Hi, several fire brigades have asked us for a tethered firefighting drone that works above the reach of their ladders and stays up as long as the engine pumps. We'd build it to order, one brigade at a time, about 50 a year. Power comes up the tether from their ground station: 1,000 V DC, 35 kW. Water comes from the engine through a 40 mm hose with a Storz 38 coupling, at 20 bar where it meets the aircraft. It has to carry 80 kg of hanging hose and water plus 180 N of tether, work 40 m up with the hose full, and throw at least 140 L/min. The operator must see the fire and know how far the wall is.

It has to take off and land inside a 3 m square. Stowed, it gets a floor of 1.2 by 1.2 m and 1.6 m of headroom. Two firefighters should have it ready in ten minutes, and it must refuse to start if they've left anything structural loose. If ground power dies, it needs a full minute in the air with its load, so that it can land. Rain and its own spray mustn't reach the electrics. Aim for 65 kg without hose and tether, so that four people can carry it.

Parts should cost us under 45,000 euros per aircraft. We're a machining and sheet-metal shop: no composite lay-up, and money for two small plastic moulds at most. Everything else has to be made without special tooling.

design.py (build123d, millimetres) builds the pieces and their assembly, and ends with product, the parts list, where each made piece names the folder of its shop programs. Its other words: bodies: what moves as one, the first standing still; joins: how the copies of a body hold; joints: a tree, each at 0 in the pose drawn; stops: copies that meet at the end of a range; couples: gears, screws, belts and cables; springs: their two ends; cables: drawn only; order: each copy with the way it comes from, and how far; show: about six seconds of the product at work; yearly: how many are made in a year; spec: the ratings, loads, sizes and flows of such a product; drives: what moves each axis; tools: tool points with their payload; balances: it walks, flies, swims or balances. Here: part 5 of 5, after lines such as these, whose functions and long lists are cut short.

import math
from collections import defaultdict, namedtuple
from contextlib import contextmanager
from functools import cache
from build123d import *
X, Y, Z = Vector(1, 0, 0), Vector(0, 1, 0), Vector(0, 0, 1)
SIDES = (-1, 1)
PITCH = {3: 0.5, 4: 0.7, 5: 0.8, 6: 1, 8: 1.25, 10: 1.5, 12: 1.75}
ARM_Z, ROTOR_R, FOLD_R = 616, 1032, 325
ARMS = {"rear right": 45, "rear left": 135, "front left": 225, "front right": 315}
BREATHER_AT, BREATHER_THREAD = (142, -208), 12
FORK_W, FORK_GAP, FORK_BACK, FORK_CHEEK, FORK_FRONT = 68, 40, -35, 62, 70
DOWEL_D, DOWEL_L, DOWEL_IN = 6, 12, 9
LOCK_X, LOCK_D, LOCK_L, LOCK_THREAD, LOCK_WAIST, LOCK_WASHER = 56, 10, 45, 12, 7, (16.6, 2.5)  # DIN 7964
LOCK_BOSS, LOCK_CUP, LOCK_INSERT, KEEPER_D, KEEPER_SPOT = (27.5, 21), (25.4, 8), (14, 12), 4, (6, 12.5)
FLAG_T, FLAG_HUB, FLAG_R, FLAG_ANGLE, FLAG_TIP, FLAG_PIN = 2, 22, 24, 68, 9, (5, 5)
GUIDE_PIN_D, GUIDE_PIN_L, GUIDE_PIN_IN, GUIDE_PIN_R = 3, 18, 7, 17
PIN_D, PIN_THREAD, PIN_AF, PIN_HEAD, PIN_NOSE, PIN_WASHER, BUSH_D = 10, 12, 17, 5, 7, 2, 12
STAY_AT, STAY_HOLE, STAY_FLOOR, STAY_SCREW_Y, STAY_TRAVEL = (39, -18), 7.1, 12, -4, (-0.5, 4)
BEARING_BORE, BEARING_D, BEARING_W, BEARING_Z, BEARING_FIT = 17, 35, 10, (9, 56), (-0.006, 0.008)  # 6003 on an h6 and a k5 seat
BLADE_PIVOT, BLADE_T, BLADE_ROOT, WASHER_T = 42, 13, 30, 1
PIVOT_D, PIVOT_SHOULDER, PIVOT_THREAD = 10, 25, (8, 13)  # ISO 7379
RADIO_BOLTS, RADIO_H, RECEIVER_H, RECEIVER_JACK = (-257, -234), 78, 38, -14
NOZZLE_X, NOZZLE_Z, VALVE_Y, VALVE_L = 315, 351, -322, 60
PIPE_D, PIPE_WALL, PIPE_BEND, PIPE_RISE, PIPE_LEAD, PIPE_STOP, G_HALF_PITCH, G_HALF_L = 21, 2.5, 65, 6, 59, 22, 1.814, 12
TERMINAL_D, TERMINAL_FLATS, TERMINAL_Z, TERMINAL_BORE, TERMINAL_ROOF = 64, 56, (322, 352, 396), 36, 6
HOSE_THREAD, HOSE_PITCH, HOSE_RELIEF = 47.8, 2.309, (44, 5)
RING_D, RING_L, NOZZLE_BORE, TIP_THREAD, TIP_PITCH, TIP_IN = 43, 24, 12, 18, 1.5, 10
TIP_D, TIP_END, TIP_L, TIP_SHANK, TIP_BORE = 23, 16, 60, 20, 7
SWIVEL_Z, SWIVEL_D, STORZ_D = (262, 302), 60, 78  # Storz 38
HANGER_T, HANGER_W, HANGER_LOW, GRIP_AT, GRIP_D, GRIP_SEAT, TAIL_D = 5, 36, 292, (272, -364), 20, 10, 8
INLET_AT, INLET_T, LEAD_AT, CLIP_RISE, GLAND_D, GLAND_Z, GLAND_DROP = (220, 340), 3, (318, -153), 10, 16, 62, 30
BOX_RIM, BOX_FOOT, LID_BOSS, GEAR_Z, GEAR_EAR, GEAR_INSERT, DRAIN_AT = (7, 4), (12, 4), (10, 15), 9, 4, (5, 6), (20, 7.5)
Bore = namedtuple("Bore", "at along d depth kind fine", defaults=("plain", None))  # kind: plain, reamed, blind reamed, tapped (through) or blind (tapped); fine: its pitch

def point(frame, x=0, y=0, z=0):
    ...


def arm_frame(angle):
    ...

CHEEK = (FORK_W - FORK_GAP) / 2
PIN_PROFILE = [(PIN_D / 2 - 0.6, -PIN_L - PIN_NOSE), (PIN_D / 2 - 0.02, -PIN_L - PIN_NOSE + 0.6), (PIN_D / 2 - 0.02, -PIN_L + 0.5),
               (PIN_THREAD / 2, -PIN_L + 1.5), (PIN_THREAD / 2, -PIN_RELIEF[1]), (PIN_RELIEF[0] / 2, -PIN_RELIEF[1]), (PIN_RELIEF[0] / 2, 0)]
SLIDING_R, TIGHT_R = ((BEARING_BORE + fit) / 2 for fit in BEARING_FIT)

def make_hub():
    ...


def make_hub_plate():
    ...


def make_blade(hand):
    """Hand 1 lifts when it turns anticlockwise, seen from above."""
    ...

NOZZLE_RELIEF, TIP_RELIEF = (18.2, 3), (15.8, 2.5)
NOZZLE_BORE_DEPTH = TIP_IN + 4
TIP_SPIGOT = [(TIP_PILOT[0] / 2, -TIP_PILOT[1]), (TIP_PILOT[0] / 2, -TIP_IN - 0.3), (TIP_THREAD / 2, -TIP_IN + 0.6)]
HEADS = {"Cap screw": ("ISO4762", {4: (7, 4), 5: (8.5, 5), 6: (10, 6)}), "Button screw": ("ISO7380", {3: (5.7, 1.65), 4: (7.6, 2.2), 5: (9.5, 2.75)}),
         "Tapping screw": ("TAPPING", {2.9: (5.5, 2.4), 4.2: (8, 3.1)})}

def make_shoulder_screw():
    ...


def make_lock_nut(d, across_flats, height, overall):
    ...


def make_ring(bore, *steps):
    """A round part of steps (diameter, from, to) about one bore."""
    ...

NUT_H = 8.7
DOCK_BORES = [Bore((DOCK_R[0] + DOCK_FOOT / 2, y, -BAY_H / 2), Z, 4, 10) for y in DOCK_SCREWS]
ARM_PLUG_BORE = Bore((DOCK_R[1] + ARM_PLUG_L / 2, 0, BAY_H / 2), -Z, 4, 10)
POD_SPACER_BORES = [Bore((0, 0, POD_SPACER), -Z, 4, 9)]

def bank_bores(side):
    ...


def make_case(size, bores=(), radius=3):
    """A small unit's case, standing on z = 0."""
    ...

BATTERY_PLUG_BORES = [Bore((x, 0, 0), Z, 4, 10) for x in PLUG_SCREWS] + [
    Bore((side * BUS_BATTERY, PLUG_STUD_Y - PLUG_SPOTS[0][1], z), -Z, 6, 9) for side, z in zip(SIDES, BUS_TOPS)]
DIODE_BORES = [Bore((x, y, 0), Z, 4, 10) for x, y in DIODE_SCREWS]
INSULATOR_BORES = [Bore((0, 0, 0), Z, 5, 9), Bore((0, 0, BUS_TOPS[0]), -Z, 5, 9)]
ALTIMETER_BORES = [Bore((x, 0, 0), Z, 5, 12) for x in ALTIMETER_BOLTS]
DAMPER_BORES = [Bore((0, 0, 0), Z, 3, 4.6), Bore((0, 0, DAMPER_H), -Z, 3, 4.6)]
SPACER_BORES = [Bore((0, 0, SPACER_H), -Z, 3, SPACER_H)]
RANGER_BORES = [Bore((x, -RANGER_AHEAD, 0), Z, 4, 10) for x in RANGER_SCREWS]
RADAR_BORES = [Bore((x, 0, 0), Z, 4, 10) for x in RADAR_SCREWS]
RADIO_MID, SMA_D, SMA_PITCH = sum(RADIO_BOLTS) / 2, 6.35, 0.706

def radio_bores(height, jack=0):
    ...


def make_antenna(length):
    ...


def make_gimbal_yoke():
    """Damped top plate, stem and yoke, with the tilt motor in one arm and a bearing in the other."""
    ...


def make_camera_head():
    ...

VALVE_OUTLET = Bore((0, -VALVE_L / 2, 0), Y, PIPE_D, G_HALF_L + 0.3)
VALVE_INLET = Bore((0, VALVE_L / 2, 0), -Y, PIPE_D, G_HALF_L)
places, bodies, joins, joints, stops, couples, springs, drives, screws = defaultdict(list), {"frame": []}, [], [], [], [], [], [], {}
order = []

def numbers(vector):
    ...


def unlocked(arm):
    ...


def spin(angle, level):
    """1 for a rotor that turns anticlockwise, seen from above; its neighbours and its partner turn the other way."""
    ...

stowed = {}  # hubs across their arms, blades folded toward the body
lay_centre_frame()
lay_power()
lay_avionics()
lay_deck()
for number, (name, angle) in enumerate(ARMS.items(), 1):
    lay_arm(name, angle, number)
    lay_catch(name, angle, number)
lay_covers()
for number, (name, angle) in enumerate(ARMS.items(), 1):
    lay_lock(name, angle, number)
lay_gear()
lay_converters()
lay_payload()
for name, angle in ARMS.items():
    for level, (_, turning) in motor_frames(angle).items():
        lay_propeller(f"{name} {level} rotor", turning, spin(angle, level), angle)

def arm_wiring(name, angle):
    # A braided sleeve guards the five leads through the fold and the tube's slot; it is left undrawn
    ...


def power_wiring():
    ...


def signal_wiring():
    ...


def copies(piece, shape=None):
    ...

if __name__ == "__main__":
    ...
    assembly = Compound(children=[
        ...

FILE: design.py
        *copies("Gimbal yoke", make_gimbal_yoke()),  # Gimbal yoke
        *copies("Camera head", make_camera_head()),  # Camera head
        *copies("Camera lens", make_ring(0, (34, 0, 1), (24, 1, 2), (12, 2, 2.5))),  # Camera lens
        *copies("Video radio", make_case((44, 24, RADIO_H), radio_bores(RADIO_H))),  # Video radio
        *copies("Video antenna", make_antenna(185)),  # Video antenna
        *copies("Control receiver", make_case((44, 24, RECEIVER_H), radio_bores(RECEIVER_H, RECEIVER_JACK))),  # Control receiver
        *copies("Control antenna", make_antenna(150)),  # Control antenna
        *copies("Hub", make_hub()),  # Hub
        *copies("Blade washer", make_ring(PIVOT_D + 0.1, (30, 0, WASHER_T))),  # Blade washer
        *copies("Blade bolt", make_shoulder_screw()),  # Blade bolt
        *copies("Blade nut", make_lock_nut(8, 13, 6.8, 9.2)),  # Blade nut
        *copies("Blade CCW", make_blade(1)),  # Blade CCW
        *copies("Hub plate", make_hub_plate()),  # Hub plate
        *copies("Blade CW", make_blade(-1)),  # Blade CW
        *copies("Button screw M3x6"),  # Button screw M3x6
        *copies("Button screw M4x10"),  # Button screw M4x10
        *copies("Button screw M4x12"),  # Button screw M4x12
        *copies("Button screw M4x6"),  # Button screw M4x6
        *copies("Button screw M5x10"),  # Button screw M5x10
        *copies("Button screw M5x12"),  # Button screw M5x12
        *copies("Button screw M5x35"),  # Button screw M5x35
        *copies("Button screw M5x40"),  # Button screw M5x40
        *copies("Button screw M5x55"),  # Button screw M5x55
        *copies("Button screw M5x8"),  # Button screw M5x8
        *copies("Cap screw M4x60"),  # Cap screw M4x60
        *copies("Cap screw M5x14"),  # Cap screw M5x14
        *copies("Cap screw M5x8"),  # Cap screw M5x8
        *copies("Cap screw M4x30"),  # Cap screw M4x30
        *copies("Cap screw M6x10"),  # Cap screw M6x10
        *copies("Tapping screw 2.9x16"),  # Tapping screw 2.9x16
        *copies("Tapping screw 2.9x9.5"),  # Tapping screw 2.9x9.5
        *copies("Tapping screw 4.2x13"),  # Tapping screw 4.2x13
        *copies("Tapping screw 4.2x16"),  # Tapping screw 4.2x16
    ])


def made(piece, material, finish, folder=None, **more):
    return {piece: {"folder": folder or piece.lower().replace(" ", "_"), "material": material, "finish": finish, **more}}


def bought(piece, name, finish=None, grams=None, **more):
    return {piece: {"bought": name, **({"finish": finish} if finish else {}), **({"grams": grams} if grams else {}), **more}}


def thread(male, d, pitch, start, end):
    return {"male": male, "d": d, "pitch": pitch, "from": numbers(start), "to": numbers(end)}


def tapped(bores, odd_pitch=SMA_PITCH):
    return [thread(False, b.d, PITCH.get(b.d, odd_pitch), b.at, Vector(b.at) + b.along * b.depth) for b in bores]


def stud(d, pitch, low, high, male=True):
    return [thread(male, d, pitch, (0, 0, high), (0, 0, low))]


ALU, ALU_HARD, ALU_SHEET = "aluminium 6061-T6", "aluminium 7075-T6", "aluminium 5052-H32"
BLACK, GREY, WHITE, BLUE, YELLOW, RED = "#1b1b1d paint", "#38383b paint", "#f4f4f4 paint", "#2f6bb0 paint", "#e6cf2a paint", "#d81818 paint"
NYLON, ANODISED = "#202022 plastic", "#1b1b1d anodised aluminium"
MOTOR = "frameless outrunner motor 12038, 55 rpm/V, 75 V, 16 N m and 4.3 kW (26 N m and 8 kW peak)"
VALVE, SWIVEL = "ball valve G1/2 PN25 with wing handle, drain and union nut", "hose swivel G1 1/2 to Storz 38, PN25, aluminium"
CONVERTER = "isolated tether converter 1000 V to 75 V, 17.5 kW, class II, with two fans, CAN and a relay output"
ARM_CONNECTOR = "keyed hybrid connector, 4 poles 100 V 120 A and 6 signal contacts"
LINE_POLES = "2 poles 1000 V 50 A and 2 pilot contacts that break first"
PIECES = [
    *(made(piece, ALU_HARD, ANODISED) for piece in ("Bottom plate", "Arm tube", "Socket", "Hub", "Hub plate", "Leg shoe")),
    *(made(piece, ALU_HARD, WHITE) for piece in ("Top plate", "Fuse cover")),
    made("Fork", ALU_HARD, ANODISED, threads=tapped([Bore((0, side * FORK_W / 2, 0), -side * Y, PIN_THREAD, CHEEK) for side in SIDES])),
    *(made(piece, ALU, ANODISED) for piece in ("Bulkhead", "Motor base", "Bell", "Nose mount", "Pipe holder")),
    *(made(piece, ALU, "aluminium") for piece in ("Crush sleeve", "Brace sleeve", "Bearing spacer")),
    *(made(piece, ALU, BLACK) for piece in ("Front beam", "Rear beam", "Rail", "Keel", "Hose terminal")),
    *(made(piece, ALU, GREY) for piece in ("Front leg", "Rear leg", "Brace")),
    *(made(piece, "aluminium 6061-T4", BLACK) for piece in ("Skid", "Left water pipe", "Right water pipe")),
    *(made(piece, ALU_SHEET, ANODISED) for piece in ("Web", "Side web", "Motor saddle", "Left gusset", "Right gusset", "Inlet plate")),
    *(made(piece, ALU_SHEET, BLACK) for piece in ("Cage", "Inner cage side", "Outer cage side", "Camera guard")),
    made("Post", ALU, BLUE),
    made("Collar", ALU, YELLOW),
    made("Nozzle body", ALU, YELLOW, threads=stud(TIP_THREAD, TIP_PITCH, RING_L - NOZZLE_BORE_DEPTH, RING_L, False)),
    made("Nozzle tip", ALU, RED, threads=stud(TIP_THREAD, TIP_PITCH, TIP_SPIGOT[2][1], -TIP_RELIEF[1])),
    made("Hinge pin", "alloy steel 42CrMo4", "nickel", threads=stud(PIN_THREAD, PITCH[PIN_THREAD], PIN_PROFILE[3][1], PIN_PROFILE[4][1])),
    *(made(piece, "stainless steel 420", "stainless steel") for piece in ("Stay button", "Catch bolt")),
    *(made(piece, "stainless steel 304", "stainless steel") for piece in ("Stay spring", "Catch spring", "Disc guide")),
    made("Catch housing", "phosphor bronze", "bronze"),
    made("Lock flag", "stainless steel 430", "stainless steel"),  # ferritic, so that the switch has its full range
    *(made(piece, "PA12", BLACK) for piece in ("Junction box", "Junction lid")),  # sealed inside and out with epoxy paint; the powder is the V-0 grade PA 2210 FR
    *(made(piece, "foam", "black rubber") for piece in ("Lid gasket", "Hood gasket", "Battery gasket", "Corner seal")),  # closed-cell EPDM
    made("Cover gasket", "rubber", "black rubber"),
    made("Motor shaft", "stainless steel 303", "stainless steel"),
    *(made(piece, "stainless steel 304", BLACK) for piece in ("Lance band", "Tether hanger")),
    *(made(piece, "copper", "tin") for piece in ("Busbar", "Battery link")),
    made("Avionics tray", "phenolic laminate", NYLON),
    *(made(piece, "PA12", WHITE) for piece in ("Nose wall", "Side wall", "Rear wall", "Hood")),
    made("Corner wall", "PC-ABS", "#f4f4f4 plastic"),
    made("Visor", "PA12", BLUE),
    made("Pod shell", "PA6-GF30", NYLON),
    *(made(piece, "PA12", NYLON) for piece in ("Pod nose", "Cowl", "Feed holder", "Lead clip", "Bus base", "Bus bridge", "Battery guide", "Left foot", "Right foot")),
    made("Green lens", "PC", "#20e0c0 plastic", "lens"),
    made("Red lens", "PC", "#f02020 plastic", "lens"),
    *(made(piece, "FR4", "green") for piece in ("Hub board", "Lamp board")),
    bought("Stator", MOTOR, "copper", 1240),
    bought("Magnet ring", MOTOR, "steel", 415),
    bought("Bearing clip", "spiral retaining ring for a 35 bore, 37 x 1.5", "steel", 3.5, material="spring steel", flexible=True),

    bought("Wave spring", "bearing preload wave spring 30 x 34.5, 4 free, 100 N at 2", "steel", 1.5, material="spring steel"),
    bought("Pod spacer", "hexagon spacer M4 x 25, male and female, aluminium", "aluminium", 2.8, threads=stud(4, PITCH[4], -10, 0) + tapped(POD_SPACER_BORES)),
    *(bought(f"Bearing {ring} ring", "BEARING 6003") for ring in ("inner", "outer")),
    bought("Shaft nut", "self-locking shaft nut GUK M17x1", "steel", 20, threads=stud(BEARING_BORE, 1, -NUT_H, 0, False)),
    bought("Motor controller", "potted sensorless motor controller 18S, 100 A (180 A peak), PWM and CAN, plug-in leads, 12 V lamp output", "#55565a paint", 330),
    *(bought(f"Blade {hand}", f"carbon folding propeller blade 47 x 24 inch, {hand}", "#141415 plastic", 220, material="carbon fibre") for hand in ("CCW", "CW")),
    bought("Blade washer", "acetal thrust washer 10 x 30 x 1", "white plastic", 0.9, material="acetal (POM)"),
    bought("Blade bolt", "shoulder screw ISO 7379 10 x 25, M8, class 12.9", "#303032 paint", 30,
           threads=stud(PIVOT_THREAD[0], PITCH[PIVOT_THREAD[0]], -PIVOT_SHOULDER - PIVOT_THREAD[1], -PIVOT_SHOULDER)),
    bought("Blade nut", "ISO7040 M8", "#303032 paint"),
    bought("Bush", "flanged bronze bush 10 x 12 x 7", "bronze", 4, material="phosphor bronze"),
    bought("Pin washer", "wedge lock washer pair M12, 13 x 19.5 x 2", "steel", 2.5),
    bought("Lock screw", f"captive hexagon screw with a waisted shank DIN 7964 M{LOCK_D}x{LOCK_L}, class 10.9", "#303032 paint", 29,
           threads=stud(LOCK_D, PITCH[LOCK_D], -LOCK_L, LOCK_THREAD - LOCK_L)),
    bought("Lock washer", "wedge lock washer pair M10, 10.7 x 16.6 x 2.5", "steel", 2.3),
    bought("Disc spring", "disc spring DIN 2093 A 25, 25 x 12.2 x 1.5, 2.05 free, zinc flake", "steel", 4.4, material="spring steel"),
    bought("Flag pin", "shoulder screw 5 x 5, M4, stainless", "stainless steel", 3, threads=stud(4, PITCH[4], -FLAG_PIN[1] - 6, -FLAG_PIN[1])),
    bought("Arm socket", f"sealed socket of a {ARM_CONNECTOR}", NYLON, 42, threads=tapped(DOCK_BORES)),
    bought("Arm plug", f"plug of a {ARM_CONNECTOR}", NYLON, 28, threads=tapped([ARM_PLUG_BORE])),
    bought("Controller plug", "sprung bullet plug 6 mm, 120 A, in a sealing sleeve that is keyed to its pole", NYLON, 5),
    bought("Lock keeper", "ISO4026 M4x8"),
    bought("Thread insert", "key-locking thread insert M10 in M14x1.5 x 12, stainless", "stainless steel", 7,
           threads=stud(LOCK_INSERT[0], PITCH[LOCK_D], -LOCK_INSERT[1], 0) + stud(LOCK_D, PITCH[LOCK_D], -LOCK_INSERT[1], 0, False)),
    bought("Dowel", f"ISO2338 {DOWEL_D}x{DOWEL_L}"),
    bought("Guide pin", f"ISO2338 {GUIDE_PIN_D}x{GUIDE_PIN_L}"),
    bought("Set screw", "ISO4026 M3x5"),
    bought("Fold switch", "inductive proximity switch 4 x 30, 1 mm, PNP, normally open, 12 V", "stainless steel", 3),
    bought("Left converter", CONVERTER, "#4f7fae paint", 7800, threads=tapped(bank_bores(-1))),
    bought("Right converter", CONVERTER, "#161617 paint", 7800, threads=tapped(bank_bores(1))),
    bought("Backup battery", "plug-in lithium battery pack 18S 18 Ah 40C in a hard case, with switch, fuse, thermistor and a protection circuit that reports on CAN", "#2f6bb0 plastic", 7300),
    bought("Battery socket", "blade socket for a plug-in battery, 2 poles 600 A continuous and 6 signal contacts", NYLON, 170, threads=tapped(BATTERY_PLUG_BORES)),
    bought("Battery switch", "ideal diode 100 V 600 A with a 10 A charger for 18S, thermistor and enable inputs", "#55565a paint", 340, threads=tapped(DIODE_BORES)),
    bought("Insulator", "glass-polyester standoff insulator 15 x 40 with brass inserts M5", "#a03020 plastic", 19, threads=tapped(INSULATOR_BORES)),
    bought("Battery screw", "knurled thumb screw M5x14, head 16", "stainless steel", 12, threads=stud(5, PITCH[5], -14, 0)),
    *(bought(piece, f"MIDI bolt-down fuse {amps} A 100 V", "#e05080 plastic", 4) for piece, amps in (("Fuse", 125), ("Tail fuse", 30))),
    bought("Lug 2.5", "crimp ring terminal 2.5 mm2, M5", "tin", 1),
    bought("Lug 16", "crimp lug 16 mm2, M5", "tin", 5),
    bought("Lug 50", "crimp lug 50 mm2, M6", "tin", 16),
    bought("Contactor", "sealed contactor 1000 V DC 100 A, 12 V 5.5 W coil with its own suppressor", NYLON, 180),
    bought("Line fuse", "fuse 1000 V DC 50 A in its holder", "white plastic", 85),
    bought("Terminal block", "distribution terminal block 2 poles, 1000 V 80 A", "grey plastic", 70),
    bought("Line gland", "elbow cable gland M16x1.5, polyamide", NYLON, 12, threads=stud(GLAND_D, 1.5, -9, 0)),
    bought("Line gland nut", "gland lock nut M16x1.5, polyamide", NYLON, 1.5, threads=stud(GLAND_D, 1.5, 0, 5, False)),
    bought("Tether socket", f"sealed circular panel socket M20 with a cable gland, {LINE_POLES}", BLACK, 36, threads=stud(GRIP_D, 1.5, -12, 0)),
    bought("Tether plug", f"keyed push-pull plug, touch-proof, {LINE_POLES}", BLACK, 40),
    bought("Tether grip", "strain relief gland M20 for a braided tether, 3000 N", BLACK, 70, threads=stud(GRIP_D, 1.5, 0, 12)),
    bought("Gland nut", "gland lock nut M20x1.5", "steel", 8, threads=stud(GRIP_D, 1.5, 0, 5, False)),
    bought("Autopilot", "flight controller with three inertial units, barometer, eight motor outputs, four 3.3 V inputs, CAN and two supply inputs, 12 V 5 W", NYLON, 90),
    bought("RTK receiver", "RTK GNSS receiver with heading from two antennas, CAN, 2 W", NYLON, 40),
    bought("Power module", "power module 75 V to 12 V 8 A with fuse and voltage monitor", NYLON, 55),
    bought("GNSS antenna", "helical GNSS antenna on a hollow M8 stud", "white plastic", 26, threads=stud(8, PITCH[8], -11, 0)),
    bought("Antenna nut", "ISO4032 M8"),
    bought("Damper", "rubber mount 10 x 10, M3 both ends", "black rubber", 2, threads=tapped(DAMPER_BORES)),
    bought("Nose radar", "obstacle radar 77 GHz, 12 V 3 W", "#2b2b2d plastic", 110, threads=tapped(RADAR_BORES)),
    bought("Height radar", "radar altimeter 24 GHz, 12 V 3 W", NYLON, 95, threads=tapped(ALTIMETER_BORES)),
    bought("Laser ranger", "laser range finder for the stand-off from a wall, CAN, 12 V 2 W", NYLON, 160, threads=tapped(RANGER_BORES)),
    bought("Breather", "membrane breather M12x1.5, IP67", NYLON, 4, threads=stud(BREATHER_THREAD, 1.5, -9, 0)),
    bought("Breather nut", "lock nut M12x1.5, polyamide", NYLON, 1, threads=stud(BREATHER_THREAD, 1.5, 0, 6, False)),
    bought("Pilot camera", "bullet camera 20 mm, 12 V 1 W", "#08080c plastic", 15),
    *(bought(piece, "damped gimbal with direct-drive tilt motor, encoder and 30x zoom camera, 12 V 10 W", finish, grams)
      for piece, finish, grams in (("Gimbal yoke", NYLON, 170), ("Camera head", "#101012 plastic", 260), ("Camera lens", "#5a7fb4 plastic", 15))),
    bought("Video radio", "video and data radio 2.4 GHz, 12 V 8 W", GREY, 120, threads=tapped(radio_bores(RADIO_H))),
    bought("Control receiver", "control link receiver 900 MHz, 12 V 1 W", NYLON, 45, threads=tapped(radio_bores(RECEIVER_H, RECEIVER_JACK))),
    *(bought(f"{use} antenna", f"whip antenna {band}, SMA", NYLON, 18, threads=stud(SMA_D, SMA_PITCH, -6, 0)) for use, band in (("Video", "2.4 GHz"), ("Control", "900 MHz"))),
    bought("Valve body", VALVE, "#c9a23a paint", 120, material="brass CW617N", threads=tapped([VALVE_OUTLET], G_HALF_PITCH)),
    bought("Valve nut", VALVE, "#c9a23a paint", 26, material="brass CW617N", threads=tapped([VALVE_INLET], G_HALF_PITCH)),
    bought("Valve handle", VALVE, RED, 45, material="brass CW617N"),
    bought("Swivel body", SWIVEL, BLACK, 140, threads=stud(HOSE_THREAD, HOSE_PITCH, TERMINAL_Z[0], TERMINAL_Z[0] + 22, False)),
    bought("Swivel coupling", SWIVEL, BLACK, 240),
    bought("Band liner", "self-adhesive rubber strip 20 x 3", "black rubber", 8, material="rubber EPDM"),
    bought("Main grommet", "sealing rubber grommet 13 x 17 x 1.5", "black rubber", 1.2, material="rubber EPDM"),
    bought("Signal grommet", "sealing rubber grommet 4 x 7 x 1.5", "black rubber", 0.3, material="rubber EPDM"),
    bought("Blind grommet", "blind rubber grommet 7 x 1.5", "black rubber", 0.4, material="rubber EPDM"),
    bought("Skid cap", "rubber end cap for 20 mm tube", "#d81818 rubber", 30, material="rubber"),
    bought("Grommet", "rubber grommet 9 x 14 x 2", "black rubber", 1, material="rubber"),
    bought("Feed grommet", "sealing rubber grommet 10 x 14 x 2.5", "black rubber", 1, material="rubber EPDM"),
    bought("Coil grommet", "sealing rubber grommet 4 x 7 x 2.5", "black rubber", 0.4, material="rubber EPDM"),
    bought("Drain plug", "rubber drain plug 7 x 2.5 with a one-way lip", "black rubber", 0.4, material="rubber EPDM"),
    bought("Eye seal", "gland seal 12 x 10 for two leads, 4 and 3 mm", "black rubber", 1.6, material="rubber EPDM"),
    bought("Strainer", "push-in cone strainer 38 x 40, acetal with a stainless 2 mm mesh", "stainless steel", 9, material="acetal (POM)"),
    bought("Box insert", f"INSERT M4x{GEAR_INSERT[1]}"),
    bought("Phase grommet", "oval rubber cable bush 16 x 7 x 10", "black rubber", 1, material="rubber"),
    bought("Beam plug", "ribbed plug for square tube 25 x 1.5", NYLON, 3, material="HDPE"),
    bought("Brace plug", "ribbed plug for square tube 20 x 1.5", NYLON, 2, material="HDPE"),
    bought("Ring screw", "ring screw M5x14", "#505052 paint", 9, threads=stud(5, PITCH[5], -14, 0)),
    bought("Standoff", "hexagon spacer M3 x 10, tapped through", "brass", 1.7, threads=tapped(SPACER_BORES)),
    bought("Insert", "INSERT M5x7"),
    bought("Clinch nut", "CLINCH M4"),
    bought("Lock nut", "ISO7040 M5", "#303032 paint"),
    *(bought(piece, f"{HEADS[kind][0]} {piece.split()[-1]}", "#303032 paint") for piece, (kind, _, _) in screws.items()),
]

ROTORS = {f"{name} {level} rotor": spin(angle, level) for name, angle in ARMS.items() for level in ("upper", "lower")}
VALVES = ("left valve", "right valve")
STAYS = [f"{name} stay" for name in ARMS]
PACKED = {**stowed, **{joint: value for name in ARMS for joint, value in unlocked(name).items()}, **dict.fromkeys(VALVES, 90)}


def flying(turns, tilt, seconds):
    return {"move": {**{rotor: sense * 360 * turns for rotor, sense in ROTORS.items()}, "camera tilt": tilt}, "seconds": seconds, "steady": True}


product = {
    "name": "Tethered firefighting drone",
    "yearly": 50,
    "pieces": {name: entry for piece in PIECES for name, entry in piece.items()},
    "bodies": bodies,
    "joins": joins,
    "joints": joints,
    "stops": stops,
    "couples": couples,
    "springs": springs,
    "drives": drives,
    "tools": [{"on": "Swivel coupling-1", "at": [0, 0, SWIVEL_Z[0]], "payload_kg": 80}],
    "balances": True,
    # Line, 1000 V 37 A from the ground station: tether, grip, plug, socket, fixed lead, a 50 A fuse and a contactor in each pole, terminal block, 6 mm2 feeds to
    # both converters. It floats and has no earth core: box and converters are class II, and the ground station watches its insulation.
    # Coils, 12 V 0.92 A for the two: their own outlet on the hub board, which the battery keeps alive, behind a fuse that holds 3 A (2 A at 60 C).
    # In series with them lie the right converter's relay output and the pilot pair, which runs in the fixed lead and is bridged in the tether's plug:
    # both poles open before the plug's power contacts part.
    # Bus, 75 V 465 A from both converters: 50 mm2 leads, two busbars, eight 125 A fuses, 16 mm2 pairs to each arm's socket and from its plug to the plugs
    # of both controllers, and three phase leads to each motor. A hover with hose and tether takes 30 kW, or 31 kW against the jets.
    # The motors have no brakes and no encoders.
    # The battery stands behind an ideal diode and is charged at 10 A. It adds what full thrust (55 kW, at 57 V on the motors) takes beyond the converters.
    # The pack reports cell voltages, current, charge, temperature and trips on CAN, through its socket and a lead to the hub board; a second lead gives the charger
    # its thermistor and leave to charge. The autopilot starts only above 90% of charge, and lands below 65% (11.7 Ah; the descent takes 8.1), or on a fault or silence.
    # Two 30 A fuses on the bus feed two 12 V power modules. The left one supplies the autopilot alone, and through it the RTK and control receivers; each arm
    # has its own lead from the autopilot, with a PWM line for each controller and CAN for their reports. The controllers supply the lamps.
    # The right module feeds the hub board (4.5 A of its 8), which has a resettable fuse at each outlet: the autopilot's second supply, both converters, the coils,
    # the battery's monitor, both radars, pilot camera, gimbal, video radio and the four fold switches.
    # The ranger's supply and CAN are looped on from the nose radar.
    # The autopilot starts the motors only while all four fold switches report a tight lock screw. The hub board divides each signal to 3.2 V, clamps it
    # and pulls it down, so that a loose or missing screw, a broken lead and a tripped fuse all read as unlocked.
    # Heading comes from the two GNSS antennas, since no compass reads true beside the bus. Each camera has a video lead to the radio.
    "cables": [*(c for name, angle in ARMS.items() for c in arm_wiring(name, angle)), *power_wiring(), *signal_wiring()],
    "order": order,
    "show": [{"move": PACKED, "seconds": 0.6},
             {"move": dict.fromkeys(ARMS, 90), "seconds": 0.9},
             {"move": dict.fromkeys(STAYS, STAY_TRAVEL[1]), "seconds": 0.1},
             {"move": dict.fromkeys(STAYS, 0), "seconds": 0.2},
             {"move": dict.fromkeys(ARMS, 0), "seconds": 0.9},
             {"move": dict.fromkeys(PACKED, 0), "seconds": 0.6},
             {"light": True, "seconds": 0.2},
             flying(3, -70, 1.5),
             flying(6, 0, 1.5)],
    "spec": {
        "grams": 65000,
        "volts": 1000,
        "watts": 35000,
        "loads": [{"on": "Hose terminal-1", "newtons": 800, "way": [0, 0, -1]},
                  {"on": "Tether grip-1", "newtons": 180, "way": [0, 0, -1]},
                  {"on": "Arm tube-1", "newtons": 640, "way": [0, 0, 1], "at": numbers(point(arm_frame(ARMS["rear right"]), ROTOR_R))}],
        "flows": [{"of": "water", "bar": 20, "in": [0, 0, SWIVEL_Z[0] + 11], "out": [side * NOZZLE_X, VALVE_Y - VALVE_L / 2 - RING_L - TIP_L + 3, NOZZLE_Z],
                   "open": {valve: 0}, "shut": {valve: 90}, "bore": TIP_BORE - 1} for side, valve in zip(SIDES, VALVES)],
    },
}
